We want to add a cordless tracked robot that cleans swimming pools, for people who own a family pool of up to 80 m² and 2.5 m deep and don't want a cable or a hose. It should do floor, walls and waterline. We sell online, mid-priced, about 20,000 a year. Returns would kill us, so it has to survive an 80 cm courier drop in its packing, and customers should be able to swap worn parts or clear a jam at home with a screwdriver, without opening anything that has to stay dry.

One charge has to last 90 minutes at the full 65 W draw. It's a 10.8 V machine, because it has to charge overnight from the 12.6 V, 2.5 A charger we already stock. Keep the battery under 100 Wh so that it travels as an ordinary parcel. It should move at least 9 m³ of water an hour, catch dirt down to 0.2 mm and hold 3.6 litres, up to 3.6 kg of wet leaves. Sealing is IP68 in chlorinated or salt water, and it'll be left in the sun. Keep it under 8 kg dry and within 440 x 440 x 280 mm. People will haul it out by hand still full of water, so count on 120 N. The 5.6 mm test finger of IEC 61032 mustn't reach the pump.

We assemble and leak-test in our own hall. Around us we have the usual suppliers: sheet metal and tube shops, die and investment casters, plastics and rubber moulders, turning and milling, extrusion, printing for small runs, textile and foam converters, painters, board assemblers, and stockists for motors, cells, bearings and seals.

**Design reasoning**

**What the pool asks for**

An 8 x 10 m pool, 2.5 m deep, has 80 m² of floor and 90 m² of wall. With 256 mm of brush at 10 m/min, 90 minutes sweeps 0.256 x 900 = 230 m², or 1.35 passes over everything. That sets the speed.

Energy is pinned from both sides. 65 W for 1.5 h is 97.5 Wh, and the parcel limit is 100 Wh. Twelve 18650 cells, three in series and four in parallel, give 10.8 V x 9.2 Ah = 99.4 Wh. A fifth parallel row of the same cells would make 124 Wh, so it is out.

The other load cases are 3 m of water for sealing (0.029 N/mm², some margin on 2.5 m), 120 N on the handle, and the courier's drop.

**One dry box in a flooded body**

Each motor could have its own sealed pod, but with the battery that makes four housings, four gaskets and wet cables between them. I put battery, board and all three motors in one box at the front of an open tub. It has one main gasket, four rotary seals and small fixed rings at the cover's openings. Button, charging socket and light plug into three keyed sockets on its cover, so the box can be closed and leak-tested before it meets the rest.

The debris basket stands behind the box and lifts out through a lid in the roof. A filter reached from below would mean turning over a dripping robot. The tracks run outside the tub, which is 278 mm wide; over the wheel covers the robot is 392 mm.

**Keeping 3 m of water out**

A plain 3 mm wall, 125 mm high, would bow about 18 mm as a simple strip: 5 x 0.029 x 125⁴ / (384 x 2,300 x 2.25). The battery stands less than 1 mm behind it. The long walls therefore carry upright ribs at 20 mm pitch. At the rear they raise a 20 mm strip from 45 to about 1,050 mm⁴, so it bows 18 x 45 / 1,050 = 0.8 mm; the gap left at the battery must be checked under pressure. Water pressure pushes the cover down onto its 3 mm cord, which the groove squeezes by 23 per cent; 18 screws hold it. Box and cover are flame-retardant PC-ABS because they enclose the cells. A relief valve opens outward at 0.2 bar if a cell fails.

**Driving the tracks**

A stock 37 mm gearmotor gives 0.35 N m and about 90 rpm at 10.8 V. Straight onto the wheel that is 44 m/min and 4.5 N of pull. A slower gearmotor would cure that, but its sealed shaft would also have to carry the wheel. Instead a 20-tooth pinion drives an 80-tooth ring inside the front wheel, and the wheel runs on its own fixed axle. The wheel gets 0.35 x 4 x 0.9 = 1.26 N m and 22 rpm, which is 11 m/min unloaded.

The brush takes an estimated 0.4 N m of that. The remaining 0.85 N m at the track's 78 mm pitch radius pulls 11 N a side, against a robot that weighs an estimated 2.5 N in water.

At the current limit the motor gives 0.9 N m, so the pinion's teeth see 0.9 / 0.015 = 60 N. On an 8 mm face at module 1.5 that is about 16 MPa, against some 25 that acetal stands for long. The ring's ABS teeth take the same load, and their fatigue has to be worked out. The shaft runs in a 608 bearing in the box and an acetal bush beside the pinion. Along the line of pressure that is 64 N, so the bush sees 64 x 42 / 25.4 = 106 N, or 1.6 MPa.

The track carries the drive to the rear wheel, so one motor serves each side. It is moulded with a slack, arched top run and needs no tensioner. Lugs on its teeth run in a groove between wheel and cover.

**Making the brush throw dirt backward**

A 105 mm brush at wheel speed would move its fins at 7.4 m/min while the floor passes at 11, and so push dirt ahead of the robot. A gear on the front wheel's hub, an idler and a 16-tooth brush gear double the speed to 14.8 m/min in the same direction. Dirt then goes back toward the inlet. Each half follows its own track, so the brush doesn't fight the tracks when the robot turns on the spot. A jammed brush puts 3.2 / 0.024 = 133 N on the wheel's ABS hub gear, about 30 MPa at the root; that is a weak spot to test. ABS yields near 40 and tires well below, so the stall limit must drop or the wheel become acetal.

**Moving the water**

A centrifugal pump would need a volute and a turned outlet. An axial impeller suits a large flow at low head, and its upward jet presses the robot onto the surface. The impeller is 64 mm across in a 66 mm duct. I aim for 10 m³/h, which I estimate takes 0.106 N m; the 52 mm motor is rated at 0.11.

The basket's windows total about 0.06 m², so water crosses the mesh at roughly 45 mm/s. A flap on the inlet keeps the dirt in when the pump stops.

A potted wet-running motor would avoid the pump's seals, but it would be a special. I use a stock brushed motor with two seals in series. It turns about 13 W into heat: 45 W in, less 0.11 N m x 293 rad/s. Its aluminium mounting plate passes through the cover and gives that heat to the intake water.

**Materials and processes at 20,000 a year**

This volume pays for moulds. The upper shells are ASA, the structure below is ABS and the basket is polypropylene, mostly with 2 to 3 mm walls and drafted faces. Tracks, brush mats, squeegee and the inlet's lip are EPDM. Wet shafts and screws are 316 stainless. The stub axles, 80,000 a year, are cold headed. The gearmotor brackets and the battery clamp are galvanised, since they stay dry, and come off progressive dies. The seats for bearings and seals are bored after moulding or casting, because a drafted bore won't hold a seal.

**Lifting it out**

The handle is an arch in the nose, closed from below by a welded grip that the fingers push into its seat. Six screws tie nose to hood: 120 / 6 = 20 N each before prying. The hood is screwed to the side plates and to the tub's front. Slots with flaps in the tub's floor let the water out.

**Assembly and home repair**

The box is filled, closed and tested first, then stood in the tub. The side plates follow with the brushes between them; their spigots centre the box on the drive axis before it is screwed down. Next come basket, hood, gears, wheels, tracks and covers. The leads have loops, so the hood can be plugged in while held 125 mm up.

At home, a blade pops off the wheel covers and the tracks slide off. One screw frees each wheel. The brush mats unhook along a seam. Two screws free the outlet grille and one more the impeller, which comes out upward.

**Check against the brief**

The model below still lacks these changes: the higher basket with its roof lid; the seals at the roof lid, the hood's rear edge and the light's lead; a pump that keeps up its flow at the pack's voltage; a tub of ASA; and a lower stall limit or acetal wheels. All must be in it before release.

- Size: met, 387 x 392 x 254 mm. Mass: met, 7.1 kg.
- Run time: to be tested. On paper a new pack lasts 99.4 / 65 = 1.53 h. That leaves only 2 per cent in hand, so an aged pack will fall short at full draw. The parcel limit bars more cells: may the 90 minutes hold for a new pack only?
- Parcel limit: met, 99.4 Wh. Charging overnight: met, 9.2 / 2.5 = 3.7 h plus the tail.
- Dirt volume: missed slightly. The basket holds about 3.55 litres to the rim and 3.45 net of the inlet spigot; the meshes, the flap and the skirt of the basket's own lid take another 0.07. Its rim must rise 10 mm, and the roof lid with it: 0.025 m² x 10 mm adds 0.25 litres, which makes 3.63. The basket's handle almost touches the roof already, so the roof's curve, the hinge and the latch have to be worked out together. Carrying 3.6 kg: to be tested.
- Fineness: missed in places. The mesh is 180 micron, but the joint round the roof lid, a slit under the hood's rear edge and the hood's hole for the light's lead let some water past unfiltered. A rubber lip must close the joint; its section and squeeze have to be worked out, and the latch and hinge have to hold against it. The hole, 13 x 12 mm round a 4 mm lead, needs a grommet that goes on after the plug has passed. The slit is up to 1 mm wide over the middle 150 mm, where the hood's rear wall stands clear behind the tub's; a rubber strip along the tub's edge must close it and leave room for the latch's hook. Two other ways are closed. The basket clears the inlet spigot by about 0.4 mm, twice the size of the finest dirt, so a rubber lip round the spigot presses on the basket's floor. It stands 0.8 mm higher when free, and the basket can rise only 0.4. The roof's air leaves by two slots in the grille's rim, which open into the pump's outlet, where the water is already filtered; a little of it runs back through them.
- Flow: missed on paper as the pack empties. The pump motor has about 4 per cent of torque in hand. But its 2,800 rpm are for 12 V: at 10.8 V the flow shrinks to about 10 x 0.9 = 9.0 m³/h, and further as the pack empties. A faster winding or steeper blades must be worked out.
- Coverage: enough swept area on paper; steering to be tested.
- Walls and waterline: to be tested, and the main risk. At 9.0 m³/h the jet gives about 1.9 N (1,000 x 0.0025² / 0.00324 m²). At a friction of 0.5 the tracks need 5 N to hold 2.5 N, so suction under the floor must supply the rest. A load of sand makes it worse. At the waterline the nose's float surfaces and about 1.6 N of lift is lost, so float and suction have to be worked out together.
- IP68: to be tested, including the life of the pump's seals. Salt water on the painted aluminium plate, whose bores are bare, and chlorine on the acetal need long soaks. A380 contains copper and pits in salt, so a low-copper alloy, anodised after turning, must be tried.
- Test finger: met. From above, the grille's slots stay under 5.6 mm. With the basket out, the finger would reach the side of the pump's intake, which is 20 mm high. The controller stops a pump that runs dry, but that is no guard. So 32 bars hang from the duct's flange, with gaps of at most 4.0 mm, and end 3.8 mm above a sill on the box's cover. Where gap and slot meet, the widest rod that passes is 3.8 + 2.0² / 3.8 = 4.9 mm. The bars leave the water about 2,500 mm², against 3,240 in the duct; their cost in flow has to be measured.
- Handle, 120 N: to be tested for prying at the screws.
- Courier drop: to be tested. At an assumed 50 g the battery pulls 290 N, and the clamp sees 290 x 32.5 / 57 = 165 MPa at its screws, close to yield for a soft steel such as the brackets' DX51D. The clamp is therefore galvanised S280GD, which leaves 280 / 165 = 1.7; its tight bends need a trial. The packing isn't in the model yet; to hold 50 g, foam that yields like a spring must give about 2 x 800 / 50 = 32 mm.
- Home repair: met for tracks, wheels, brush mats and impeller; missed for the shaft seals and the battery, which need a workshop. Would the buyer accept an exchange of the whole sealed box there?
- Sun: to be tested. ASA and EPDM stand it well, but the light window and charging cap are polycarbonate, and the tub's exposed tail is ABS, which must become ASA. The shut box's heat must be measured too: such cells commonly allow 60 °C, and 45 on charge.
- Price: not costed.

design.py (build123d, millimetres) builds the pieces and their assembly, and ends with product, the parts list, where each made piece names the folder of its shop programs. Its other words: bodies: what moves as one, the first standing still; joins: how the copies of a body hold; joints: a tree, each at 0 in the pose drawn; after: joints that move first; holds_by: the pair that keeps a setting, or hand, or load; flexible: thin and springy; stops: copies that meet at the end of a range; couples: gears, screws, belts and cables; followers: pushed along until they touch; rolls: how it runs on the floor; cables: drawn only; order: each copy with the way it comes from, and how far; show: about six seconds of the product at work; comes_out: pulls right out; along: threaded on before the wire is fixed; in_place: wound, tied or threaded where it sits; limbs: a latch, tab or flap that bends as part of its piece; yearly: how many are made in a year; spec: the ratings, loads, sizes and flows of such a product; drives: what moves each axis; tools: tool points with their payload. Part 1 of 3:

FILE: design.py
"""Cordless tracked pool cleaner: two tracks, a split front brush, an axial pump and a 3.4 litre basket.

x runs across the robot, y from the nose (-y) to the tail, z up from the floor. Pieces that turn about x are built
along their own z, which counts outward from the robot's middle, so that both sides share them.
"""

import functools
import math

from build123d import *


# Mouldings and screws
WALL, DRAFT, LEAST_DRAFT = 2.5, 1, 0.6
BOSS, PILOT, CLEAR = 7.4, 2.8, 3.9  # for 3.5 tapping screws
SMALL_BOSS, SMALL_PILOT, SMALL_CLEAR = 6.4, 2.3, 3.2  # for 2.9 tapping screws

# Tracks and wheels
AXLE_Y, AXLE_Z = 101.5, 86
TRACK_IN, TRACK_OUT = 150, 192
BAND_IN, PITCH_R, BAND_OUT, RIB_TIP, TOOTH_TIP, LUG_TIP = 77, 78, 80, 86, 74.8, 69
TRACK_TEETH, WHEEL_TEETH, ARCH = 128, 70, 11  # the slack top run leaves each wheel ARCH degrees early
WHEEL_IN, WHEEL_FLANGE, WHEEL_WEB, WHEEL_OUT, RIM_IN = 149.5, 151, 169.5, 179, 72.2
LUG_PLAY = 0.5  # either side of the track's lugs, which run between a wheel's end and its cover
HUB_IN, HUB_OUT, HUB_BORE, AXLE_D, AXLE_HEX, AXLE_HEAD, AXLE_END = 158, 180, 13, 10, 13, 4, 181.3
BUSH_FLANGE, BUSH_L, AXLE_THREAD, AXLE_ROOT, AXLE_BOSS = 17, 8, 11, 10.3, HUB_IN - 1.3
COVER_R, COVER_BACK, COVER_TOP, COVER_STEP, PETALS, PETAL_FLOOR = 76, 186, 196, 72.3, 5, 190
SKIRT_R, SKIRT_T, SNAPS, SNAP_HALF, SNAP_SLIT, BARB, SNAP_TIP = LUG_TIP - 0.7, 2.2, 4, 9, 1.5, 0.75, WHEEL_WEB - 4
PETAL = [(11, 0), (19, 7), (32, 16), (47, 22.5), (59, 18), (65, 0)]
DIMPLE = [(44, 0), (53, 5), (62, 7), (67, 0)]
REAR_TURN = 6 * 360 / WHEEL_TEETH
ACCESS_R, ACCESS_D = 53, 8  # holes in the wheels' webs

# Gearing
MODULE, BACKLASH, RING_PLAY, FACE = 1.5, 0.14, 0.14, 8  # the drive mesh keeps 0.35 of backlash at the tight end of its draft
RING_Z, PINION_Z, HUB_Z, SUPPORT_Z, BRUSH_Z = 80, 20, 32, 20, 16
BRUSH_TRAIN, DRIVE_TRAIN, PINION_SEAT = 146, 158.5, 152
DRIVE_Y = -AXLE_Y + MODULE * (RING_Z - PINION_Z) / 2
SHAFT_D, SHAFT_FLAT, CLIP_GROOVE, CLIP_SLOT = 8, 7, 6, 0.75
BEARING_W, BEARING_FIT, SEAL_LAND = 7, SHAFT_D + 0.005, SHAFT_D - 0.02  # a 608 bearing slides over the seal's land onto its k5 seat
SHAFT_BUSH, SHAFT_BUSH_FLANGE, SHAFT_BOSS, SPIGOT_END, POST_COLLAR = 11, 14, PINION_SEAT - 2.1, 133, 11.5

# Brushes
BRUSH_Y, BRUSH_H, FIN_TIP, SLEEVE_R, CORE_R, DISC_R = -147, 52, 52.5, 37, 34.2, 40
BRUSH_IN, BRUSH_OUT, FINS, TABS, SLIT = 5.5, 134.5, 24, 6, 1.2
JOURNAL, BRUSH_HEX, HEX_DEEP, CORE_KEYS = 16, 13, 6.2, 3
SLEEVE_IN, SLEEVE_KEY, DOVETAIL = CORE_R - 0.3, 120, 2.4
FLOOD_D, FLOOD_R = 8, 25.8
BRUSH_CLIP = BRUSH_TRAIN + FACE + 0.2
BRUSH_SHAFT_END = BRUSH_CLIP + 2.6

# Tub and side plates
FLOOR, DECKLINE, TUB_HALF, TUB_INSIDE = 16, 130, 139, 125.5
TUB_FRONT, TUB_REAR, TUB_LIP, SHELF, TAIL_R = -93, 167, -151.4, 115, 45
PLATE_R, PLATE_LOW, PLATE_RIM, PLATE_TAB = 81, 10, 148.5, 147
PLATE_FACE = TUB_HALF + WALL
PLATE_SCREWS = [(-130, 122.5), (-78, 30), (-81, 114), (76, 30), (76, 116), (150, 100)]
PLATE_PEGS = [(-30, 40), (130, 45)]
HOOD_SCREWS, HOOD_SCREW_SEAT = [(y, AXLE_Z + ACCESS_R) for y in (-AXLE_Y, AXLE_Y)], 146.6
FRONT_SCREW_X, FRONT_SCREW_Z = 120, 120.8
PANEL_POSTS, POST_TOP, PANEL_FACE, PANEL_LOW, PANEL_TOP, PANEL_R = [(0, 36), (0, 116)], 172, 189.5, 11, 161, 77.6
SHROUD_HALF, SCOOP_DEEP, SCOOP_LOW, SCOOP_LEDGE, SCOOP_TOP = LUG_TIP - 2, 3, 23, 116, 134  # the shroud stays 2 inside the lugs of a taut track
INLET_HALF, INLET_FRONT, INLET_REAR, INLET_TOP, GUIDE_X, GUIDE_PLAY = 80, 50, 68, 44, 100, 0.6
STRIP_L, STRIP_W, STRIP_T, STRIP_HOLES, FLAP_T = 64, 10, 1, 50, 1.5
STRIP_X, STRIP_Y, DRAIN_X, DRAIN_Y, SPRUE_Y = 45, 78.5, 60, 91, 20
COLLAR_D, COLLAR_H, FLAP_HOLE = 5.6, 1.2, 6.2  # the strips seat on collars, which leave the rubber a squeeze of 20 per cent
FLOAT_Y = -118

# Shell
HOOD_HALF, LEAN, SHOULDER, CROWN = 147.5, 3.5, 14, 3.5
PROFILE = [(-181, 100), (-177.5, 126), (-169, 156), (-154, 187), (-136, 212), (-120, 227.5), (-104, 236), (-85, 238.5), (-55, 238.5),
           (-20, 236.5), (30, 228), (80, 210), (125, 182), (155, 151), (171, 130), (188, 100)]
NOSE_RAKE, NOSE_LIP = 37, -24
SEAM = Plane(origin=(0, -159, 145), x_dir=(1, 0, 0), z_dir=(0, -math.cos(math.radians(NOSE_RAKE)), math.sin(math.radians(NOSE_RAKE))))
BROW_FACE, BROW_TOP, BROW_HALF = 23, 120, 104
GRIP_FLOOR, GRIP_BACK, GRIP_LOW, GRIP_HIGH, GRIP_HALF_LOW, GRIP_HALF_HIGH, GRIP_FALL = 208.6, -70, 65, 100, 45, 55, 4
GRIP_RAKE, GRIP_T, GRIP_L, GRIP_HALF = 28, 3, 23, 54.3
GRIP = Plane(origin=(0, GRIP_HIGH, BROW_FACE - 3.5), x_dir=(1, 0, 0), z_dir=(0, math.sin(math.radians(GRIP_RAKE)), math.cos(math.radians(GRIP_RAKE))))  # the bar's underside, in the nose's frame
LIGHT_AT, LIGHT_L, LIGHT_W, BEZEL = 14, 60, 10, 1.5
NOSE_SCREWS = [(s * x, v) for s in (1, -1) for x, v in ((112, 15), (112, 75), (68, 94))]
DECK, DECK_R, PORT_X, PORT_Y, PORT_R = 240, 43, 92, -57, 16
PUMP_Y, OUTLET_D, GRILLE_EAR, GRILLE_SEAT, GRILLE_LOW = -28, 74, 44, DECK - 5.5, DECK - 12.5
GRILLE_RINGS, GRILLE_PITCH, GRILLE_BAR, GRILLE_SPOKES = 5, 6.2, 1.6, 6  # no slot takes the 5.6 finger of IEC 61032
AIR_SLOT, AIR_SLOTS = 2, (210, 330)  # in the grille's rim; they empty the roof of air as the robot sinks
CAP_D, CAP_LOW, CAP_TOP, CAP_THREAD, SOCKET_THREAD, SOCKET_TOP, BUTTON_THREAD = 23, DECK + 2.4, 254, 6.4, 16, 250.8, 19
LID_HALF, LID_FRONT, SILL, LID_GAP, LID_FRONT_GAP, LID_OPEN, LATCH_OPEN = 127, 26, 146, 0.4, 1.2, 120, 7
HINGE_Y, HINGE_Z, ARM_X, ARM_T, ARM_IN, ARM_OUT, ARM_SEAT, ARM_BEAM, ARM_SCREWS = -4, 219.5, 122, 4.5, 32.4, 47, 192, 11, (47, 75)
FINGER_T, FINGER_SLOT, FINGER_ROOT, FINGER_TIP, DETENT_AT, DETENT_R, DETENT_OPEN = 2.2, 1.8, -66, -107, -102.5, 29.8, 4  # angles about the pivot, lid shut
LATCH_HALF, LATCH_TIP, LATCH_LOW, HOOK_HALF, HOOK_TIP, HOOK_ROOT, HOOK_TOP = 17.5, 179, 126.5, 6.5, 169.8, 171.6, DECKLINE - 0.7
LATCH = [(146, 159), (147, 162.5), (157.6, 151.6), (174.2, DECKLINE), (LATCH_TIP, LATCH_LOW + 2), (LATCH_TIP, LATCH_LOW), (HOOK_ROOT, LATCH_LOW + 0.4), (HOOK_ROOT, DECKLINE),
         (159.7, SILL), (158, SILL), (155, 149)]
PIVOT_X, PIVOT_SPAN, PIVOT_W, PIVOT_T, PIVOT_D = 112, 20, 11, 3, 5

# Sealed box
BOX_HALF, BOX_FRONT, BOX_REAR, BOX_LOW, BOX_TOP, BOX_WALL, BOX_R, FLANGE = 113, -85, 9, 30, 160, 3, 12, 12
BOX_RIBS, REAR_RIB, FRONT_RIB, INNER_RIB, INNER_RIB_TOP = range(-90, 91, 20), 10.5, 5.3, 8.7, 136  # they carry the long walls under 3 m of water
BOX_FLOOR, LID_TOP = BOX_LOW + BOX_WALL, BOX_TOP + BOX_WALL
CORD, GROOVE_W, GROOVE_DEEP = 3, 3.8, 2.3
BOX_SCREWS = [(x, y) for x in range(-100, 101, 40) for y in (BOX_FRONT - 7.3, BOX_REAR + 7.3)] + [(s * (BOX_HALF + 7.3), y) for s in (1, -1) for y in (-76, -36, 0)]
BOX_FEET = [(s * 90, y) for s in (1, -1) for y in (-70, -10)]
MOTOR_X, MOTOR_OFF, MOTOR_RING, MOTOR_BOSS, MOTOR_BACK = 86, 7, 31, 12, 54.8
BEARING_X, SEAL_X, SEAL_W, SNOUT_END, SNOUT_D, SEAT_D = 117, 124.3, 7, 137.5, 28, 22
SEAT_BORE, BORING_STOCK = SEAT_D - 0.04, 0.25
MOTOR_THREADS = [(MOTOR_RING / 2 * math.cos(math.radians(a)), MOTOR_RING / 2 * math.sin(math.radians(a)) - MOTOR_OFF) for a in (30, 150, 210, 330, 90, 270)]
MOTOR_HOLES, BOSS_HOLE, WAVE_T = MOTOR_THREADS[:4], MOTOR_BOSS + 0.3, 0.5
SHEET, SHEET_CORNER = 1.5, 4
BRACKET_W, BRACKET_TOP, BRACKET_TOE, BRACKET_SEAT, BRACKET_SCREW, BRACKET_SPAN = 38, 13, 107, 43, 98.5, 22
GROMMET_HOLE, GROMMET_BORE, GROMMET_D, GROMMET_LIP, WASHER_T = 10, 7, 14, 2, 0.8  # the gearmotors hang on their shafts; rubber grommets take only the torque
BRACKET_POSTS, BRACKET_POST_TOP = [(s * BRACKET_SCREW, DRIVE_Y + way * BRACKET_SPAN / 2) for s in (1, -1) for way in (1, -1)], BRACKET_SEAT + SHEET + GROMMET_LIP - 0.4
COUPLING_IN, COUPLING_D, COUPLING_BORE, COUPLING_DEEP, SET_SCREW_AT = MOTOR_X + 7, 12, 6, 14.5, MOTOR_X + 14
PINION_CLIP = DRIVE_TRAIN + FACE + 0.2
DRIVE_SHAFT_END = PINION_CLIP + 2.1
PACK_L, PACK_W, PACK_Y, PACK_PLAY, PACK_LEAD_X, PAD_T = 203, 38, -15.5, 0.5, 92, 4  # 2 x 2 x 3 cells of 18.5 x 65.2, with links, protection board and sleeve
PACK_LOW, CLAMP_BACK = BOX_FLOOR + PAD_T - 1.3, PACK_Y - PACK_W / 2 - PACK_PLAY
CLAMP_T, CLAMP_W, CLAMP_FOOT, CLAMP_STEP, CLAMP_SEAT, CLAMP_Y, CLAMP_SPAN, CLAMP_TOE, CLAMP_TIP = 3, 120, 46, 56, 44, -48, 20, -68, -6
PUMP_FACE, PUMP_D, PUMP_L, PUMP_SPIGOT, PUMP_PCD, PUMP_PLATE, PLATE_T = 147, 52, 62, 18, 40, 58, 3.5
PUMP_LEADS, PILOT_BORE, PILOT_TOP, SEAT_LEAD_IN, TURNING_STOCK = PUMP_FACE - PUMP_L + 6, PUMP_SPIGOT + 0.06, PUMP_FACE + 5, 0.6, 0.4
NECK_D, NECK_STEP, NECK_TOP, NECK_CORD, COLLAR_BORE, COLLAR_LOW = 28, BOX_TOP - 2.7, 175, 2, 31.2, 155  # for a 28 x 2 O-ring, squeezed 20 per cent
PUMP_SEAT = NECK_TOP - 2 * SEAL_W
PUMP_PLATE_SCREWS = [(x, y) for x in (-23.5, 23.5) for y in (-22, 22)]
DUCT_LOW, DUCT_THROAT, DUCT_TOP, DUCT_R, DUCT_RIM, DUCT_PCD = 183, 190, GRILLE_LOW - 0.4, 33, 48.5, 86
SCREEN_IN, SCREEN_OUT, SCREEN_LOW, SCREEN_SILL = 40.5, 44.5, LID_TOP + 5.3, LID_TOP + 1.5  # bars round the pump's intake, which end above the cover's ribs
SCREEN_BARS = [quarter + (k - 3.5) * 9.4 for quarter in range(0, 360, 90) for k in range(8)]  # angles between the duct's posts; no gap takes the 5.6 finger
IMPELLER_LOW, PUMP_SHAFT_END, IMPELLER_R, IMPELLER_HUB, BLADES, BLADE_SPAN, BLADE_PITCH, BLADE_T, BLADE_EDGE = 194, 208, 32, 15, 3, 90, 40, 2.2, 0.8
JACKS, JACK_THREAD, JACK_END, JACK_BACK, PLUG_D, PLUG_LOW, PLUG_TOP = {"light": (62, -64), "charge": (92, -42), "button": (62, -18)}, 8, 13, 12, 11, 7, 32
VALVE, VALVE_THREAD = (92, -12), 12
FORKS, LEAD_D, LEAD_LOW, LEAD_HIGH = {"light": (77, -78), "charge": (104, -72), "button": (-PORT_X, -28)}, 4, 172, 206
BOARD_X, BOARD_Y, BOARD_Z, BOARD_W, BOARD_D, BOARD_R, BOARD_T = -69, -39.5, 151, 74, 78, 3, 1.6
BOARD_HOLES = [(x, y) for x in (-32, 32) for y in (-34, 34)]
PLUGS = {"battery": (14, -31), "pump": (30, -4), "left": (30, 20), "right": (-30, 20), "charge": (-4, -33), "button": (4, 33), "light": (-14, 33)}
LAMP_AT, LAMP_L, LAMP_W, LAMP_R, LAMP_LEAD, POTTING = 22, 40, 10, 2, 14, 2

# Basket
BASKET_LOW, BASKET_HALF, BASKET_FRONT, BASKET_REAR, BASKET_WALL, BASKET_R, BASKET_SLOPE, MESH_T = 26, 111.5, 33, 147, 2, 8, 26, 0.5
RIM = Plane(origin=(0, 89.5, 170.5), x_dir=(1, 0, 0), z_dir=(0, math.sin(math.radians(BASKET_SLOPE)), math.cos(math.radians(BASKET_SLOPE))))
CHIMNEY_TOP, BASKET_LID_T, BASKET_SKIRT, BASKET_PLAY, GRAB_H = 48, 2.8, 8, 0.15, 29.5  # heights on the basket's lid count upright from the sloping rim
HOLD_DOWNS, HOLD_PLAY, LID_PAD = [(s * 52, y) for s in (1, -1) for y in (36, 144)], 0.4, 6
WEDGE_HALF, WEDGE_TIP, WEDGE_LOW, LOOP_HALF, LOOP_IN, LOOP_T, LOOP_OPEN = 8, 117.1, RIM.origin.Z - 32, 15, 114.9, 2.2, 9
LOOP_ROOT, LOOP_KNEE, LOOP_LOW = WEDGE_LOW + 16, WEDGE_LOW - 4, WEDGE_LOW - 12
LOOP_INSIDE = [(LOOP_IN - 0.1, RIM.origin.Z + 20), (LOOP_IN + 0.45, LOOP_KNEE), (LOOP_IN + 4.5, LOOP_LOW)]

ADD, CUT, CLIP = Mode.ADD, Mode.SUBTRACT, Mode.INTERSECT
FAR = 400


def tan(degrees):
    return math.tan(math.radians(degrees))


def polar(r, degrees):
    return r * math.cos(math.radians(degrees)), r * math.sin(math.radians(degrees))


def both_sides(points):
    return [(s * x, y) for s in (1, -1) for x, y in points]


# Features that many mouldings share

def cone(d, z0, z1, draft=DRAFT):
    """A round boss or hole along z: d across at z0, narrowing by the draft toward z1."""
    base = Plane((0, 0, z0), z_dir=(0, 0, z1 - z0))
    if not draft:
        return Solid.make_cylinder(d / 2, abs(z1 - z0), base)
    return Solid.make_cone(d / 2, d / 2 - abs(z1 - z0) * tan(draft), abs(z1 - z0), base)


def pin(d, z0, z1):
    return cone(d, z0, z1, 0)


def pilot(mouth, bottom, d=PILOT):
    """The cored hole for a tapping screw."""
    return cone(d, mouth, bottom, LEAST_DRAFT)


def block(x0, x1, y0, y1, z0, z1, draft=0, r=0):
    """A pad, rib or pocket with corners r: these sizes at z0, narrowing by the draft toward z1."""
    with BuildPart() as pad:
        for z, less in ((z0, 0), (z1, abs(z1 - z0) * tan(draft))):
            with BuildSketch(Plane.XY.offset(z)), Locations(((x0 + x1) / 2, (y0 + y1) / 2)):
                size = abs(x1 - x0) - 2 * less, abs(y1 - y0) - 2 * less
                RectangleRounded(*size, r - less) if r else Rectangle(*size)
        loft(ruled=True)
    return pad.part.solid()


def between(*outlines):
    """A drafted body through (z, corners) outlines."""
    return Solid.make_loft([Wire.make_polygon([(x, y, z) for x, y in corners]) for z, corners in outlines], ruled=True)


def prism(corners, z0, z1, plane=Plane.XY):
    return Solid.extrude(Face(Wire.make_polygon([plane.from_local_coords((x, y, z0)) for x, y in corners])), plane.z_dir * (z1 - z0))


def turned(corners):
    """A (radius, z) section turned about z."""
    return Solid.revolve(Face(Wire.make_polygon([(r, 0, z) for r, z in corners])), 360, Axis.Z)


def hexagon(flats, z0, z1, draft=0):
    return between(*[(z, [polar((flats / 2 - less) / math.cos(math.pi / 6), a) for a in range(0, 360, 60)]) for z, less in ((z0, 0), (z1, abs(z1 - z0) * tan(draft)))])


def d_bore(mouth, bottom):
    """The drafted bore for an 8 mm shaft with a flat toward +y; it fits the shaft at its bottom."""
    def outline(z, play):
        r, flat = SHAFT_D / 2 + play, SHAFT_FLAT - SHAFT_D / 2 + play
        half = math.sqrt(r ** 2 - flat ** 2)
        return Wire([Edge.make_three_point_arc((-half, flat, z), (0, -r, z), (half, flat, z)), Edge.make_line((half, flat, z), (-half, flat, z))])
    return Solid.make_loft([outline(mouth, 0.02 + abs(bottom - mouth) * tan(LEAST_DRAFT)), outline(bottom, 0.02)], ruled=True)


def gear_outline(teeth, z, grow=0.0, inner=False):
    """Involute teeth of 20 degrees, one on +x; inner gives the room inside a ring gear. grow: stock all round, for draft."""
    pitch = MODULE * teeth / 2
    base = pitch * math.cos(math.radians(20))
    tip, root = (pitch + 1.25 * MODULE + grow, pitch - 0.9 * MODULE + grow) if inner else (pitch + MODULE + grow, pitch - 1.25 * MODULE + grow)
    involute = lambda r: math.tan(a := math.acos(min(base / r, 1))) - a
    thicker = (BACKLASH if inner else -BACKLASH) / 2 + 1.45 * grow
    half = lambda r: math.degrees(math.pi / 2 / teeth + involute(pitch) - involute(r - grow) + thicker / pitch - 0.36 * grow / pitch)
    start, edges = max(root, base + grow), []
    radii = [start, (start + tip) / 2, tip]
    for k in range(teeth):
        at = lambda r, a: Vector(*polar(r, 360 * k / teeth + a), z)
        rise, fall = [at(r, -half(r)) for r in radii], [at(r, half(r)) for r in radii[::-1]]
        tooth = [Edge.make_three_point_arc(*rise), Edge.make_line(rise[2], fall[0]), Edge.make_three_point_arc(*fall)]
        if start > root:
            tooth = [Edge.make_line(at(root, -half(start)), rise[0]), *tooth, Edge.make_line(fall[2], at(root, half(start)))]
        edges += [*tooth, Edge.make_line(at(root, half(start)), at(root, 360 / teeth - half(start)))]
    return Wire(edges)


def drafted_ring(outer, inner, outer_end, inner_end):
    """A ring lofted from one pair of outlines to another."""
    walls = [face for pair in ((outer, outer_end), (inner, inner_end)) for face in Shell.make_loft(pair, ruled=True).faces()]
    return Solid(Shell([Face(outer, [inner]), Face(outer_end, [inner_end]), *walls])).fix()


def gear(teeth, z0):
    return Solid.extrude(Face(gear_outline(teeth, z0)), (0, 0, FACE))


# Running gear

def track_path(s):
    """Point and outward normal at s along the track's pitch line, from the middle of the bottom run."""
    wrap, arch = math.pi - math.radians(ARCH), AXLE_Y / math.sin(math.radians(ARCH)) + PITCH_R
    s = (s + TRACK_LENGTH / 2) % TRACK_LENGTH - TRACK_LENGTH / 2
    way, s = math.copysign(1, s), abs(s)
    if s <= AXLE_Y:
        return Vector(way * s, -PITCH_R), Vector(0, -1)
    if s <= AXLE_Y + wrap * PITCH_R:
        a = (s - AXLE_Y) / PITCH_R
        normal = Vector(way * math.sin(a), -math.cos(a))
        return Vector(way * AXLE_Y, 0) + normal * PITCH_R, normal
    a = (TRACK_LENGTH / 2 - s) / arch
    normal = Vector(way * math.sin(a), math.cos(a))
    return Vector(0, -AXLE_Y / tan(ARCH)) + normal * arch, normal


TRACK_LENGTH = 2 * (AXLE_Y + (math.pi - math.radians(ARCH)) * PITCH_R + math.radians(ARCH) * (AXLE_Y / math.sin(math.radians(ARCH)) + PITCH_R))


def track_loop(r, z):
    dy, dz = polar(r, 90 - ARCH)
    top = AXLE_Y * tan(ARCH / 2) + r
    return Wire([Edge.make_line((-AXLE_Y, -r, z), (AXLE_Y, -r, z)), Edge.make_three_point_arc((AXLE_Y, -r, z), (AXLE_Y + r, 0, z), (AXLE_Y + dy, dz, z)),
                 Edge.make_three_point_arc((AXLE_Y + dy, dz, z), (0, top, z), (-AXLE_Y - dy, dz, z)), Edge.make_three_point_arc((-AXLE_Y - dy, dz, z), (-AXLE_Y - r, 0, z), (-AXLE_Y, -r, z))])


def track_places(every):
    spots = [track_path((k + 0.5) * TRACK_LENGTH / TRACK_TEETH) for k in range(0, TRACK_TEETH, every)]
    return [Location(p, math.degrees(math.atan2(n.Y, n.X))) for p, n in spots]


def make_track():
    root, tip, back = BAND_OUT - PITCH_R - 0.5, RIB_TIP - PITCH_R, BAND_IN - PITCH_R + 0.5
    rib = lambda high, half: [(root, -3.6), (high, -half), (high, half), (root, 3.6)]
    tooth = lambda r: [(back, -1.85), (back, 1.85), (r - PITCH_R, 1), (r - PITCH_R, -1)]
    lug_in, lug_out = WHEEL_OUT + LUG_PLAY, COVER_BACK - LUG_PLAY
    with BuildPart() as track:
        extrude(Face(track_loop(BAND_OUT, TRACK_IN), [track_loop(BAND_IN, TRACK_IN)]), TRACK_OUT - TRACK_IN, dir=(0, 0, 1))
        with Locations(*track_places(2)):  # tread ribs, sloped at the outer edge
            add(between((TRACK_IN, rib(tip, 1.3)), (TRACK_OUT - 3, rib(tip, 1.3)), (TRACK_OUT, rib(tip - 3.5, 2.5))))
        with Locations(*track_places(1)):  # driving teeth, each ending in a guide lug whose sides lead it into the groove
            add(between((WHEEL_FLANGE + 0.4, tooth(TOOTH_TIP)), (lug_in, tooth(TOOTH_TIP)), (lug_in + 1, tooth(LUG_TIP)), (lug_out - 1, tooth(LUG_TIP)), (lug_out, tooth(TOOTH_TIP))))
    return track.part


def wheel_rim(less):
    corners = []
    for k in range(WHEEL_TEETH):
        for r, half in ((BAND_IN - 0.1, -2.1), (TOOTH_TIP - 0.3, -1.3), (TOOTH_TIP - 0.3, 1.3), (BAND_IN - 0.1, 2.1)):
            corners.append(polar(r - less, 360 * k / WHEEL_TEETH - 90 + math.degrees((half + math.copysign(0.7 * less, half)) / r)))
    return corners


def snap_strip(half):
    """The strip of wheel and cover in which the snap hook on +x lies."""
    return block(SKIRT_R - 8, FAR, -half, half, SNAP_TIP, COVER_BACK)


def make_wheel():
    web, ring, lean = WHEEL_WEB + WALL, MODULE * (RING_Z / 2 + 1.25) + 2.3, tan(LEAST_DRAFT)
    hub, core, hub_room, ring_low = HUB_BORE / 2 + 2.7, RIM_IN + 1.4, MODULE * (HUB_Z / 2 - 1.25) - 2.2, DRIVE_TRAIN - 0.5
    with BuildPart() as wheel:
        with BuildSketch(Plane.XZ):  # flange, rim, web and hub
            Polygon((RIM_IN, WHEEL_IN), (BAND_IN - 0.05, WHEEL_IN), (BAND_IN - 0.05, WHEEL_FLANGE), (core, WHEEL_FLANGE), (core, WHEEL_OUT), (RIM_IN - 0.2, WHEEL_OUT),
                    (RIM_IN - 0.3, web), (hub, web), (hub - 0.15, HUB_OUT), (HUB_BORE / 2, HUB_OUT),
                    (HUB_BORE / 2 - (WHEEL_WEB - HUB_IN) * lean, WHEEL_WEB), (HUB_BORE / 2, HUB_IN), (hub - 0.2, HUB_IN), (hub, WHEEL_WEB), (RIM_IN - 0.35, WHEEL_WEB), align=None)
        revolve(axis=Axis.Z)
        with PolarLocations(0, PETALS, 90 + 180 / PETALS):  # ribs
            add(block(HUB_BORE / 2 + 1, ring, -1, 1, web, HUB_OUT - 3, LEAST_DRAFT))
        with PolarLocations(ACCESS_R, PETALS, 90):  # they let the air out from under the cover, and a driver in to the hood's screws
            add(pin(ACCESS_D, WHEEL_WEB, web), mode=CUT)
        with PolarLocations(0, SNAPS):  # windows for the cover's hooks
            add(pin(2 * SKIRT_R + 0.2, WHEEL_WEB, web).cut(pin(2 * ring + 1.2, WHEEL_WEB, web)) & snap_strip(SNAP_HALF + 0.25), mode=CUT)
        teeth = between((WHEEL_FLANGE, wheel_rim(0)), (WHEEL_OUT, wheel_rim((WHEEL_OUT - WHEEL_FLANGE) * lean))).cut(pin(2 * core - 0.6, WHEEL_IN, WHEEL_OUT))
        ring_gear = drafted_ring(Wire.make_circle(ring - 0.2, Plane.XY.offset(ring_low)), gear_outline(RING_Z, ring_low, RING_PLAY, True),
                                 Wire.make_circle(ring, Plane.XY.offset(WHEEL_WEB)), gear_outline(RING_Z, WHEEL_WEB, RING_PLAY - (WHEEL_WEB - ring_low) * lean, True))
        hub_gear = drafted_ring(gear_outline(HUB_Z, BRUSH_TRAIN, -0.08), Wire.make_circle(hub_room, Plane.XY.offset(BRUSH_TRAIN)),
                                gear_outline(HUB_Z, WHEEL_WEB, (WHEEL_WEB - BRUSH_TRAIN) * lean - 0.08), Wire.make_circle(hub_room - 0.25, Plane.XY.offset(WHEEL_WEB)))
        add([teeth, ring_gear, hub_gear], clean=False)  # both gears
    return wheel.part


def flanged_bush(bore_d, seat_d, flange_d):
    bore, seat = bore_d / 2, seat_d / 2 + 0.04
    with BuildPart() as bush:
        with BuildSketch(Plane.XZ):
            Polygon((bore + 0.4, -1), (flange_d / 2, -1), (flange_d / 2, 0), (seat, 0), (seat - (BUSH_L - 0.5) * tan(LEAST_DRAFT), BUSH_L - 0.5), (seat - 0.5, BUSH_L),
                    (bore + 0.3, BUSH_L), (bore, BUSH_L - 0.5), (bore, -0.6), align=None)
        revolve(axis=Axis.Z)
    return bush.part


def make_wheel_bush():
    return flanged_bush(AXLE_D + 0.3, HUB_BORE, BUSH_FLANGE)


def make_shaft_bush():  # carries the drive shaft beside its pinion
    return flanged_bush(SEAL_LAND + 0.2, SHAFT_BUSH, SHAFT_BUSH_FLANGE)


def make_axle():
    length = AXLE_END - TUB_HALF
    with BuildPart() as axle:
        add(hexagon(AXLE_HEX, 0, AXLE_HEAD))
        add(pin(AXLE_D, AXLE_HEAD, length))
        chamfer(axle.edges().group_by(Axis.Z)[-1], 0.5)
        add(cone(AXLE_ROOT, AXLE_HEAD, AXLE_BOSS - TUB_HALF, LEAST_DRAFT))  # taper seat
        add(turned([(0, length), (2.5, length), (2.5, length - AXLE_THREAD), (2.1, length - AXLE_THREAD), (2.1, length - AXLE_THREAD - 3), (0, length - AXLE_THREAD - 4.3)]), mode=CUT)  # M5
    return axle.part


def cover_face(inset):
    """The wheel cover as a solid, or what lies so far under its face: a dome with five petals and five dimples."""
    def hollow(outline, middle, turn, *rows):
        points = outline + [(r, -t) for r, t in outline[-2:0:-1]]
        level = lambda size, z: [Vector(middle + (r - middle) * size ** 1.35, t * size, z - inset).rotate(Axis.Z, turn) for r, t in points]
        return Solid.make_loft([Wire([Edge.make_spline(level(*row), periodic=True)]) for row in rows])
    with BuildPart() as dome:
        with BuildSketch(Plane.XZ):
            with BuildLine():
                top = TangentArc((6, COVER_TOP - inset), (COVER_R - 7, COVER_TOP - 4 - inset), tangent=(1, 0))
                edge = TangentArc(top @ 1, (COVER_R, COVER_BACK + 3 - inset), tangent=top % 1)
                Polyline(edge @ 1, (COVER_R, COVER_BACK), (0, COVER_BACK), (0, COVER_TOP - inset), top @ 0)
            make_face()
        revolve(axis=Axis.Z)
        for turn in range(90, 450, 360 // PETALS):
            add([hollow(PETAL, 44, turn, (0.62, PETAL_FLOOR), (0.87, PETAL_FLOOR + 2.4), (1.05, COVER_TOP + 0.5)),
                 hollow(DIMPLE, 57, turn + 180 / PETALS, (0.45, PETAL_FLOOR + 1.4), (1, COVER_TOP - 1))], mode=CUT)
    return dome.part


def skirt_inside(z):
    return SKIRT_R - SKIRT_T + (COVER_BACK - z) * tan(DRAFT)


def make_wheel_cover():
    foot, barb = WHEEL_WEB + WALL, SKIRT_R + 0.1 + BARB
    inside = lambda z: (skirt_inside(z), z)
    with BuildPart() as skirt:  # it stands on the wheel's web; the barbs' backs slope at 45 degrees, so that a blade behind the rim levers the cover off
        add(turned([inside(COVER_BACK), (SKIRT_R + 0.2, COVER_BACK), (SKIRT_R, foot), inside(foot)]))
        hook = turned([inside(foot), (SKIRT_R, foot), (SKIRT_R, WHEEL_WEB + 0.1), (barb, WHEEL_WEB - BARB), (barb, WHEEL_WEB - BARB - 0.4), (SKIRT_R - 0.5, SNAP_TIP), inside(SNAP_TIP)])
        with PolarLocations(0, SNAPS):
            add(hook & snap_strip(SNAP_HALF))
            add(snap_strip(SNAP_HALF + SNAP_SLIT).cut(snap_strip(SNAP_HALF)), mode=CUT)
    with BuildPart() as cover:
        add(cover_face(0))
        add(turned([(COVER_STEP, COVER_BACK + 3.4), (COVER_R + 1, COVER_BACK + 2.2), (COVER_R + 1, COVER_TOP), (COVER_STEP - 1.5, COVER_TOP)]), mode=CUT)  # stepped rim
        add(cover_face(WALL) & cone(2 * skirt_inside(COVER_BACK), COVER_BACK, COVER_TOP, 3), mode=CUT)
        add(turned([(barb + 0.1, COVER_BACK), (barb + 2.1, COVER_BACK), (barb + 1.5, COVER_BACK + 2.4), (barb + 0.2, COVER_BACK + 2.7)]), mode=CUT)  # cored from behind
        add(skirt.part)
    return cover.part


def gear_pockets(teeth, z0, hub):
    """The two rings cored out of a gear, either side of its web."""
    rim = MODULE * (teeth / 2 - 1.25) - 2.2
    return [turned([(hub, z), (rim, z), (rim - 0.2, z + way * 2.5), (hub + 0.2, z + way * 2.5)]) for z, way in ((z0, 1), (z0 + FACE, -1))]


def make_pinion():
    with BuildPart() as pinion:
        add(gear(PINION_Z, DRIVE_TRAIN))
        add(gear_pockets(PINION_Z, DRIVE_TRAIN, 6.6), mode=CUT)
        add(cone(13.2, DRIVE_TRAIN, PINION_SEAT))
        add([d_bore(mouth, DRIVE_TRAIN + FACE / 2) for mouth in (PINION_SEAT, DRIVE_TRAIN + FACE)], mode=CUT)
    return pinion.part


def make_support_gear():
    with BuildPart() as wheel:
        add(gear(SUPPORT_Z, BRUSH_TRAIN))
        add(gear_pockets(SUPPORT_Z, BRUSH_TRAIN, 6.6), mode=CUT)
        add(cone(SHAFT_D + 0.3, BRUSH_TRAIN, BRUSH_TRAIN + FACE, LEAST_DRAFT), mode=CUT)
    return wheel.part


def make_brush_gear():
    with BuildPart() as wheel:
        add(gear(BRUSH_Z, BRUSH_TRAIN))
        add(hexagon(BRUSH_HEX + 0.1, BRUSH_TRAIN, BRUSH_TRAIN + HEX_DEEP + 0.1, LEAST_DRAFT), mode=CUT)
        add(pin(SHAFT_D + 0.25, BRUSH_TRAIN, BRUSH_TRAIN + FACE), mode=CUT)  # the clip bears round this hole
    return wheel.part


def make_brush_core():
    middle = (BRUSH_IN + BRUSH_OUT) / 2
    swell, bore = (middle - BRUSH_IN) * tan(LEAST_DRAFT), CORE_R - 1.9
    stations = ((BRUSH_IN, 0), (middle, swell), (BRUSH_OUT, 0))
    with BuildPart() as core:
        with BuildSketch(Plane.XZ):
            Polygon(*[(CORE_R + more, z) for z, more in stations], *[(bore - more, z) for z, more in stations[::-1]], align=None)
        revolve(axis=Axis.Z)
        key = lambda r0, r1: between(*[(z, [(r0, -0.6 - more), (r1 + math.copysign(more, r1 - r0), -0.6 - more), (r1 + math.copysign(more, r1 - r0), 0.6 + more), (r0, 0.6 + more)]) for z, more in stations])
        with PolarLocations(0, CORE_KEYS, 60):
            add(key(CORE_R - 1, bore - 2.6))  # keys for the discs
        add(key(CORE_R - 1, CORE_R + 0.9).rotate(Axis.Z, SLEEVE_KEY))  # key for the sleeve
    return core.part


def sleeve_seam():
    """The gap between the two ends of a brush mat, which hook into each other by a row of dovetails."""
    pitch = (BRUSH_OUT - BRUSH_IN) / TABS
    steps = ((-DOVETAIL, 0.33), (DOVETAIL, 0.17), (DOVETAIL, 0.83), (-DOVETAIL, 0.67))
    line = [(-DOVETAIL, BRUSH_IN), *[(y, BRUSH_IN + (k + along) * pitch) for k in range(TABS) for y, along in steps], (-DOVETAIL, BRUSH_OUT)]
    gap = Wire.make_polygon([(CORE_R - 2, y, z) for y, z in line], close=False).offset_2d(SLIT / 2)
    return Solid.extrude(Face(gap), (8, 0, 0))


def make_brush_sleeve():  # a mat that is wrapped round its core; it is moulded curled, not flat
    start, length = BRUSH_IN + 0.5, BRUSH_OUT - BRUSH_IN - 1
    tab = (length - (TABS - 1) * SLIT) / TABS
    fin = lambda tip, half: [(SLEEVE_R - 0.5, -1.1), (tip, -half), (tip, half), (SLEEVE_R - 0.5, 1.1)]
    with BuildPart() as sleeve:
        with BuildSketch(Plane.XY.offset(start)):
            Circle(SLEEVE_R)
            Circle(SLEEVE_IN, mode=CUT)
            with PolarLocations(CORE_R, 1, SLEEVE_KEY):
                Rectangle(2.8, 2.6, mode=CUT)
        extrude(amount=length)
        add(sleeve_seam(), mode=CUT)
        with PolarLocations(0, FINS, 180 / FINS):
            add([prism(fin(FIN_TIP, 0.6), start + k * (tab + SLIT), start + k * (tab + SLIT) + tab) for k in range(TABS)])
    return sleeve.part


def disc_spigot(z, way):
    """The slotted ring that presses into a brush core."""
    seat = CORE_R - 1.87
    with BuildPart() as spigot:
        add(turned([(seat, z), (seat - 0.085, z + way * 8), (seat - 0.7, z + way * 9), (seat - 2, z + way * 9), (seat - 2.2, z)]))
        with PolarLocations(0, CORE_KEYS, 60):
            add(block(seat - 4, seat + 2, -0.72, 0.72, z, z + way * 10, -DRAFT), mode=CUT)
    return spigot.part


def flood_holes(count, z0, z1):
    """They let the air out of a brush core and the water in, whichever way it stands."""
    return [pin(FLOOD_D, z0, z1).moved(Pos(*polar(FLOOD_R, 30 + k * 360 / count))) for k in range(count)]


def make_end_disc():
    face = BRUSH_OUT + 3
    with BuildPart() as disc:
        with BuildSketch(Plane.XZ):
            Polygon((0, BRUSH_OUT), (DISC_R, BRUSH_OUT), (DISC_R - 0.1, face - 0.8), (DISC_R - 1, face), (11, face), (10.5, TUB_HALF - 0.3), (JOURNAL / 2, TUB_HALF - 0.3),
                    (JOURNAL / 2 - 0.09, BRUSH_TRAIN), (0, BRUSH_TRAIN), align=None)
        revolve(axis=Axis.Z)
        add(hexagon(BRUSH_HEX, BRUSH_TRAIN, BRUSH_TRAIN + HEX_DEEP, LEAST_DRAFT))
        add(disc_spigot(BRUSH_OUT, -1))
        add(flood_holes(3, BRUSH_OUT, face), mode=CUT)
        add([cone(SHAFT_D + 0.4, BRUSH_TRAIN - 1, BRUSH_TRAIN + HEX_DEEP, LEAST_DRAFT), cone(15, BRUSH_OUT, TUB_HALF - 2.5, 10), cone(10.5, TUB_HALF - 2.5, BRUSH_TRAIN - 1, 2)], mode=CUT)
    return disc.part


def make_centre_disc():
    with BuildPart() as disc:
        with BuildSketch(Plane.XZ):
            bore = SHAFT_D / 2 + 0.125
            Polygon((bore, 0.2), (7, 0.2), (7.1, BRUSH_IN - WALL), (DISC_R - WALL, BRUSH_IN - WALL), (DISC_R - WALL + 0.1, 0.5), (DISC_R - 0.1, 0.5), (DISC_R, BRUSH_IN),
                    (7, BRUSH_IN), (6.9, BRUSH_IN + 4), (bore + 0.5, BRUSH_IN + 4), (bore, BRUSH_IN + 3.5), align=None)
        revolve(axis=Axis.Z)
        add(disc_spigot(BRUSH_IN, 1))
        add(flood_holes(6, BRUSH_IN - WALL, BRUSH_IN), mode=CUT)
    return disc.part


def clip_groove(z):
    return turned([(CLIP_GROOVE / 2, z), (SHAFT_D, z), (SHAFT_D, z + CLIP_SLOT), (CLIP_GROOVE / 2, z + CLIP_SLOT)])


def make_brush_shaft():
    with BuildPart() as shaft:
        Cylinder(SHAFT_D / 2, 2 * BRUSH_SHAFT_END)
        chamfer(shaft.edges().filter_by(GeomType.CIRCLE), 0.5)
        add([clip_groove(BRUSH_CLIP), clip_groove(-BRUSH_CLIP - CLIP_SLOT)], mode=CUT)  # for DIN 6799 clips
    return shaft.part


def make_drive_shaft():
    end, bore, bottom = DRIVE_SHAFT_END, COUPLING_BORE / 2, COUPLING_IN + COUPLING_DEEP
    with BuildPart() as shaft:
        with BuildSketch(Plane.XZ):
            Polygon((bore + 0.3, COUPLING_IN), (COUPLING_D / 2, COUPLING_IN), (COUPLING_D / 2, BEARING_X), (BEARING_FIT / 2, BEARING_X), (BEARING_FIT / 2, BEARING_X + BEARING_W),
                    (SEAL_LAND / 2, BEARING_X + BEARING_W + 0.2), (SEAL_LAND / 2, end - 0.5), (SEAL_LAND / 2 - 0.5, end), (0, end), (0, bottom + 1.1), (bore, bottom), (bore, COUPLING_IN + 0.3), align=None)
        revolve(axis=Axis.Z)
        add(clip_groove(PINION_CLIP), mode=CUT)
        add(block(-9, 9, SHAFT_FLAT - SHAFT_D / 2, 9, PINION_SEAT, end + 1), mode=CUT)
        with Locations(Pos(0, 0, SET_SCREW_AT) * Rot(-90, 0, 0)):
            add(pin(3, 0, COUPLING_D), mode=CUT)  # M3
    return shaft.part


# Chassis

def support_place():
    """Where the support gear meshes with both the hub gear and the brush gear."""
    to_hub, to_brush = MODULE * (HUB_Z + SUPPORT_Z) / 2, MODULE * (SUPPORT_Z + BRUSH_Z) / 2
    span = math.hypot(BRUSH_Y + AXLE_Y, BRUSH_H - AXLE_Z)
    swing = math.acos((to_hub ** 2 + span ** 2 - to_brush ** 2) / (2 * to_hub * span))
    y, z = polar(to_hub, math.degrees(math.atan2(BRUSH_H - AXLE_Z, BRUSH_Y + AXLE_Y) + swing))
    return y - AXLE_Y, z + AXLE_Z


SUPPORT = support_place()


def across(s, y, z):
    """The frame of a piece on side s whose axis passes through (y, z): its z points outward, its y up."""
    return Location(Plane((0, y, z), x_dir=(0, s, 0), z_dir=(s, 0, 0)))


def tub_section(x, inset, top):
    """The tub's lengthwise outline at x: floor, round tail, front wall and the shelf over the brush."""
    lean, low = tan(DRAFT), FLOOR + inset
    rear, front = lambda z: TUB_REAR - inset - (DECKLINE - z) * lean, lambda z: TUB_FRONT + inset + (SHELF - z) * lean
    lip = lambda z: TUB_LIP + inset + (DECKLINE - z) * tan(LEAST_DRAFT)
    with BuildSketch() as section:
        Polygon((front(low), low), (rear(low), low), (rear(top), top), (lip(top), top), (lip(SHELF + inset), SHELF + inset), (front(SHELF + inset), SHELF + inset), align=None)
        for corner, r in (((rear(low), low), TAIL_R - inset), ((front(low), low), 9 - inset), ((front(SHELF + inset), SHELF + inset), 3 + inset)):
            fillet(section.vertices().sort_by_distance(corner)[0], r)
    return Plane.YZ.offset(x) * section.sketch.face()


def tub_wall(thick):
    """All that lies within the tub's side walls, and so much more."""
    half = lambda z: TUB_INSIDE + thick + (z - FLOOR) * tan(DRAFT)
    return prism([(-half(0), 0), (half(0), 0), (half(200), 200), (-half(200), 200)], -FAR, FAR, Plane.XZ)


def snout_notch(s):
    half = SNOUT_D / 2 + 0.6
    return prism([(DRIVE_Y - half, AXLE_Z - half), (DRIVE_Y + half, AXLE_Z - half), (DRIVE_Y + half + 1.5, DECKLINE + 1), (DRIVE_Y - half - 1.5, DECKLINE + 1)], s * (TUB_INSIDE - 2), s * TUB_HALF, Plane.YZ)


def front_pilot(x, reach=0):
    return pin(PILOT, -reach, 11.5).moved(Pos(x, TUB_LIP, FRONT_SCREW_Z) * Rot(-90, 0, 0))


def strip_holes(x, y):
    return both_sides([(x - STRIP_HOLES / 2, y), (x + STRIP_HOLES / 2, y)])


def basket_guide(x, wall, way, deep, top):
    """A fin before or behind the basket: it follows the basket's draft, and its top slopes away as a lead-in."""
    def outline(z, lead_in):
        half, face, back = 0.6 + (top - z) * tan(LEAST_DRAFT), wall + way * (GUIDE_PLAY + (z - BASKET_LOW) * tan(DRAFT) + lead_in), wall + way * (deep + (top - z) * tan(LEAST_DRAFT))
        return z, [(x - half, face), (x + half, face), (x + half, back), (x - half, back)]
    return between(outline(FLOOR + WALL - 1, 0), outline(top - 20, 0), outline(top, 6))


def make_tub():
    floor, within = FLOOR + WALL, Solid.extrude(tub_section(-TUB_HALF, WALL / 2, DECKLINE), (2 * TUB_HALF, 0, 0))
    with BuildPart() as tub:
        extrude(tub_section(-TUB_HALF, 0, DECKLINE), 2 * TUB_HALF, dir=(1, 0, 0))
        add(Solid.extrude(tub_section(-TUB_HALF, WALL, DECKLINE + 1), (2 * TUB_HALF, 0, 0)) & tub_wall(0), mode=CUT)
        for s in (1, -1):  # side pockets with the bosses for the side plates
            pocket = Solid.make_loft([tub_section(s * x, inset, DECKLINE - inset).outer_wire() for x, inset in ((TUB_INSIDE, WALL + 0.1), (TUB_HALF, WALL - 0.15))], ruled=True)
            add(pocket.cut(tub_wall(WALL)), mode=CUT)
            with Locations(*[across(s, y, z) for y, z in PLATE_SCREWS]):
                add(cone(BOSS, TUB_INSIDE + 2.2, TUB_HALF))
                add(pilot(TUB_HALF, TUB_INSIDE - 1), mode=CUT)
            with Locations(*[across(s, y, z) for y, z in PLATE_PEGS]):
                add(cone(9.5, TUB_INSIDE + 2.2, TUB_HALF))
                add(cone(5.2, TUB_HALF, TUB_INSIDE + 3.2, LEAST_DRAFT), mode=CUT)
            add(snout_notch(s), mode=CUT)
            for y in (50, 112):  # guides for the basket
                add(between(*[(z, [(s * x, y - half), (s * (TUB_INSIDE + 2.2), y - half), (s * (TUB_INSIDE + 2.2), y + half), (s * x, y + half)])
                              for z, x, half in ((floor - 1, BASKET_HALF + 0.5, 1.3), (85, BASKET_HALF + 3, 0.6))]))
            add([basket_guide(s * GUIDE_X, BASKET_FRONT, -1, 10, 90), basket_guide(s * GUIDE_X, BASKET_REAR, 1, 22, 120) & within])
        for x in (-FRONT_SCREW_X, FRONT_SCREW_X):
            add(block(x - BOSS / 2, x + BOSS / 2, TUB_LIP + 1, TUB_LIP + 13.5, SHELF + 1, FRONT_SCREW_Z + 3.4, DRAFT))
            add(front_pilot(x, 1), mode=CUT)
        add(block(-INLET_HALF - WALL, INLET_HALF + WALL, INLET_FRONT - WALL, INLET_REAR + WALL, floor, INLET_TOP, DRAFT, 6))  # inlet
        chamfer([e for e in tub.edges() if abs(e.bounding_box().min.Z - INLET_TOP) + abs(e.bounding_box().max.Z - INLET_TOP) < 0.01], 1.4)
        add(block(-INLET_HALF, INLET_HALF, INLET_FRONT, INLET_REAR, FLOOR, INLET_TOP, DRAFT, 3.5), mode=CUT)
        with Locations(*both_sides([(DRAIN_X + dx, DRAIN_Y + 17) for dx in (-24, -8, 8, 24)])):  # drain slots
            add(block(-6.5, 6.5, -7, 7, floor, FLOOR, DRAFT, 2), mode=CUT)
        with Locations(*strip_holes(STRIP_X, STRIP_Y), *strip_holes(DRAIN_X, DRAIN_Y)):
            add([cone(BOSS, floor, BASKET_LOW), cone(COLLAR_D, FLOOR, FLOOR - COLLAR_H)])
            add(pilot(FLOOR - COLLAR_H, BASKET_LOW - 2), mode=CUT)
        with Locations((0, SPRUE_Y)):  # pad for the sprue
            add(cone(9, FLOOR, FLOOR - COLLAR_H, 30))
        for y in (BASKET_FRONT + 8, 124):  # the basket stands on these ribs
            add(block(-100, 100, y - 1, y + 1, floor - 0.5, BASKET_LOW, DRAFT))
        with Locations(*BOX_FEET):  # wide enough for the side plates' spigots to place the box
            add(cone(14, floor, floor + WALL))
            add([cone(10, floor + WALL, floor, 3), pin(5.2, FLOOR, floor)], mode=CUT)
    return tub.part


def hood_wall(inset):
    """All that lies within the hood's leaning sides."""
    half = lambda z: HOOD_HALF - inset - (z - DECKLINE) * tan(LEAN)
    return prism([(-half(95), 95), (half(95), 95), (half(270), 270), (-half(270), 270)], -FAR, FAR, Plane.XZ)


def plate_outline(x, inset):
    with BuildSketch() as outline:
        with Locations((0, AXLE_Z)):
            SlotCenterToCenter(2 * AXLE_Y, 2 * (PLATE_R - inset))
        with Locations((0, (PLATE_LOW + DECKLINE) / 2)):
            Rectangle(FAR, DECKLINE - PLATE_LOW - 2 * inset, mode=CLIP)
    return Plane.YZ.offset(x) * outline.sketch.face()


def axle_seat():
    """The pocket for an axle's hexagon, and the bore that grips its taper."""
    head = TUB_HALF + AXLE_HEAD
    return hexagon(AXLE_HEX + 0.15, TUB_HALF, head, LEAST_DRAFT).fuse(cone(AXLE_ROOT - 0.08, head, AXLE_BOSS, LEAST_DRAFT))


def post_core():
    """It thins the root of the support gear's post from behind."""
    return cone(6, TUB_HALF, PLATE_FACE + 0.5, 10)


def gussets(count, root, reach, high):
    """Ribs round a boss of a side plate."""
    rib = between((PLATE_FACE, [(root, -0.9), (reach, -0.9), (reach, 0.9), (root, 0.9)]), (high, [(root, -0.7), (root + 2, -0.7), (root + 2, 0.7), (root, 0.7)]))
    return [rib.rotate(Axis.Z, (k + 0.5) * 360 / count) for k in range(count)]

@functools.cache
def make_left_plate():
    ends = lambda a, b: Solid.make_loft([plate_outline(*a).outer_wire(), plate_outline(*b).outer_wire()], ruled=True)
    with BuildPart() as plate:
        add(ends((TUB_HALF, 0), (PLATE_RIM, 0.15)))
        add(ends((PLATE_FACE, WALL + 0.1), (PLATE_RIM, WALL - 0.05)), mode=CUT)
        with Locations(Plane.YZ.location):
            add(block(-126, 112, DECKLINE - 1, PLATE_TAB, TUB_HALF, PLATE_FACE, DRAFT))  # tongue inside the hood
        for y, z in HOOD_SCREWS:
            add(cone(BOSS + 0.4, PLATE_FACE, PLATE_RIM).moved(across(1, y, z)) & hood_wall(WALL))
            with Locations(across(1, y, z)):
                add(cone(BOSS, TUB_HALF, TUB_HALF - 6.5))
                add(pilot(HOOD_SCREW_SEAT, TUB_HALF - 7), mode=CUT)
        with Locations(across(1, -AXLE_Y, AXLE_Z), across(1, AXLE_Y, AXLE_Z)):
            add([cone(20.5, PLATE_FACE, TUB_HALF + AXLE_HEAD + WALL), cone(16, PLATE_FACE, AXLE_BOSS)])
            add(gussets(4, 7, 18, HUB_IN - 3))
            add(axle_seat(), mode=CUT)
        with Locations(across(1, BRUSH_Y, BRUSH_H)):
            add(cone(JOURNAL + 5.4, PLATE_FACE, BRUSH_TRAIN - 0.3))
            add(cone(JOURNAL + 0.3, TUB_HALF, BRUSH_TRAIN, LEAST_DRAFT), mode=CUT)
        with Locations(across(1, *SUPPORT)):
            add([cone(POST_COLLAR, PLATE_FACE, BRUSH_TRAIN - 0.3), cone(SHAFT_D + 0.1, PLATE_FACE, BRUSH_TRAIN + FACE + 0.3, LEAST_DRAFT)])  # the post stands free for the gear's width only
            add([block(-15, 15, -1, 1, PLATE_FACE, BRUSH_TRAIN - 0.7, DRAFT).rotate(Axis.Z, a) for a in range(0, 180, 45)])
            add([pilot(BRUSH_TRAIN + FACE + 0.3, TUB_HALF), post_core()], mode=CUT)
        with Locations(*[across(1, y, z) for y, z in PANEL_POSTS]):
            add(cone(14, PLATE_FACE, POST_TOP + 2))
            add([cone(9.6, TUB_HALF, POST_TOP - WALL), pin(CLEAR, TUB_HALF, POST_TOP), cone(BOSS + 0.3, POST_TOP + 2, POST_TOP, 3)], mode=CUT)
        with Locations(*[across(1, y, z) for y, z in PLATE_PEGS]):
            add(turned([(0, TUB_HALF), (2.5, TUB_HALF), (2.45, TUB_HALF - 3.4), (1.9, TUB_HALF - 4), (0, TUB_HALF - 4)]))
            add(cone(2.2, PLATE_FACE, TUB_HALF - 2.2), mode=CUT)
        with Locations(*[across(1, y, z) for y, z in PLATE_SCREWS]):
            add(pin(CLEAR, TUB_HALF, PLATE_FACE), mode=CUT)
        with Locations(across(1, DRIVE_Y, AXLE_Z)):  # the seat of the shaft's bush, and a spigot that centres it in the box's bored snout
            spigot = SEAT_BORE / 2 - 0.03
            add([cone(SHAFT_BUSH + 2 * WALL, PLATE_FACE, SHAFT_BOSS), *gussets(4, 7, 18, SHAFT_BOSS - 2)])
            add(turned([(spigot - 2.4, TUB_HALF), (spigot, TUB_HALF), (spigot - 0.05, SPIGOT_END + 1.2), (spigot - 0.8, SPIGOT_END), (spigot - 2.2, SPIGOT_END)]))
            add(cone(SHAFT_BUSH, SHAFT_BOSS, TUB_HALF, LEAST_DRAFT), mode=CUT)
    return plate.part


def make_right_plate():
    with BuildPart() as plate:
        add(make_left_plate().mirror(Plane.YZ))
    return plate.part


def waist(z, r, half, low, top):
    """The outline between two circles r about the axles, from low to top, its tips cut off at half."""
    def end(h):
        y = AXLE_Y - math.sqrt(max(r ** 2 - (h - AXLE_Z) ** 2, 0))
        return [(y, h)] if y < half else [(half, h), (half, AXLE_Z + math.copysign(math.sqrt(r ** 2 - (AXLE_Y - half) ** 2), h - AXLE_Z))]
    with BuildLine() as outline:
        for s in (1, -1):
            lower, upper = ([(s * y, v, z) for y, v in end(h)] for h in (low, top))
            ThreePointArc(lower[-1], (s * (AXLE_Y - r), AXLE_Z, z), upper[-1])
            for tip in (lower, upper):
                if len(tip) > 1:
                    Line(*tip)
        for h in (low, top):
            Line((-end(h)[0][0], h, z), (end(h)[0][0], h, z))
    return outline.wire()


def scoop(z, r, low, top):
    """The side panel's scoop: it flares between the wheels toward the foot, and ends in a rounded top."""
    half, foot = AXLE_Y - r, AXLE_Y - math.sqrt(r ** 2 - (low - AXLE_Z) ** 2)
    with BuildLine() as outline:
        FilletPolyline(*[(y, h, z) for y, h in ((-half, AXLE_Z), (-half, top), (half, top), (half, AXLE_Z))], radius=half / 2)
        for s in (1, -1):
            TangentArc((s * half, AXLE_Z, z), (s * foot, low, z), tangent=(0, -1, 0))
        Line((-foot, low, z), (foot, low, z))
    return outline.wire()


def make_side_panel():
    back, inner = PANEL_FACE - WALL, PLATE_RIM + 0.6
    body = lambda half, low, top, *rows: Solid.make_loft([waist(z, PANEL_R + less, half - less, low + less, top - less) for z, less in rows], ruled=True)
    shroud = lambda *rows: body(54, AXLE_Z - SHROUD_HALF - 0.5, AXLE_Z + SHROUD_HALF + 0.5, *rows)
    hollow = lambda z, more: Solid.make_loft([scoop(z, PANEL_R + 8.5 - more, SCOOP_LOW - more, SCOOP_TOP + more), scoop(z - SCOOP_DEEP, PANEL_R + 12 - more, SCOOP_LOW + 4 - more, SCOOP_LEDGE + more)], ruled=True)
    with BuildPart() as panel:
        add(body(72, PANEL_LOW, PANEL_TOP, (back, 0), (PANEL_FACE + 1.2, 0.1)))
        add(shroud((back, 0.5), (inner, 0.9)))
        add(shroud((back, 3), (inner, 2.6)), mode=CUT)
        add(Solid.make_loft([waist(z, PANEL_R + less, 82, PANEL_LOW - 1, PANEL_TOP + 1) for z, less in ((PANEL_FACE, 7.5), (PANEL_FACE + 1.3, 6))], ruled=True), mode=CUT)  # raised borders
        add(hollow(back, 0.5))
        add(hollow(PANEL_FACE, 0), mode=CUT)
        with Locations(*PANEL_POSTS):
            add(cone(BOSS + 0.4, back - 2, POST_TOP))
            add(pilot(POST_TOP, back - 3), mode=CUT)
    return panel.part


def make_strip():
    with BuildPart() as strip:
        with BuildSketch():
            RectangleRounded(STRIP_L, STRIP_W, 2)
            with GridLocations(STRIP_HOLES, 0, 2, 1):
                Circle(2, mode=CUT)
        extrude(amount=STRIP_T)
    return strip.part


def make_float():  # lifts the nose onto walls, and leaves the flooded robot about 2.5 N of weight in water
    with BuildPart() as foam:
        add(block(-80, 80, -17, 17, 0, 32, 2, 6))
        fillet(foam.edges().group_by(Axis.Z)[-1], 3)
    return foam.part


def flap(half, y0, y1, holes):
    with BuildPart() as sheet:
        with BuildSketch():
            with Locations((0, (y0 + y1) / 2)):
                RectangleRounded(2 * half, y1 - y0, 3)
            with Locations(*holes):
                Circle(FLAP_HOLE / 2, mode=CUT)
        extrude(amount=FLAP_T)
    return sheet.part


def make_drain_flap():
    return flap(35, -6.5, 28, both_sides([(STRIP_HOLES / 2, 0)]))


def make_inlet_flap():
    return flap(INLET_HALF + 6, INLET_FRONT - 6 - STRIP_Y, 6.5, strip_holes(STRIP_X, 0))


def make_inlet_lip():
    """A rubber frame stretched round the tub's inlet. Its lip is drawn as the basket presses it; free, it stands 0.8 higher."""
    floor, root = FLOOR + WALL, BASKET_LOW - 3
    frame = lambda more, z0, z1, draft=0: block(-INLET_HALF - WALL - more, INLET_HALF + WALL + more, INLET_FRONT - WALL - more, INLET_REAR + WALL + more, z0, z1, draft, 6 + more)
    with BuildPart() as lip:
        add(frame(2, floor, root))
        add(frame(2, root, BASKET_LOW, -33))
        add(frame(1, root, BASKET_LOW, -33), mode=CUT)
        add(frame(0, floor, root, DRAFT), mode=CUT)
    return lip.part
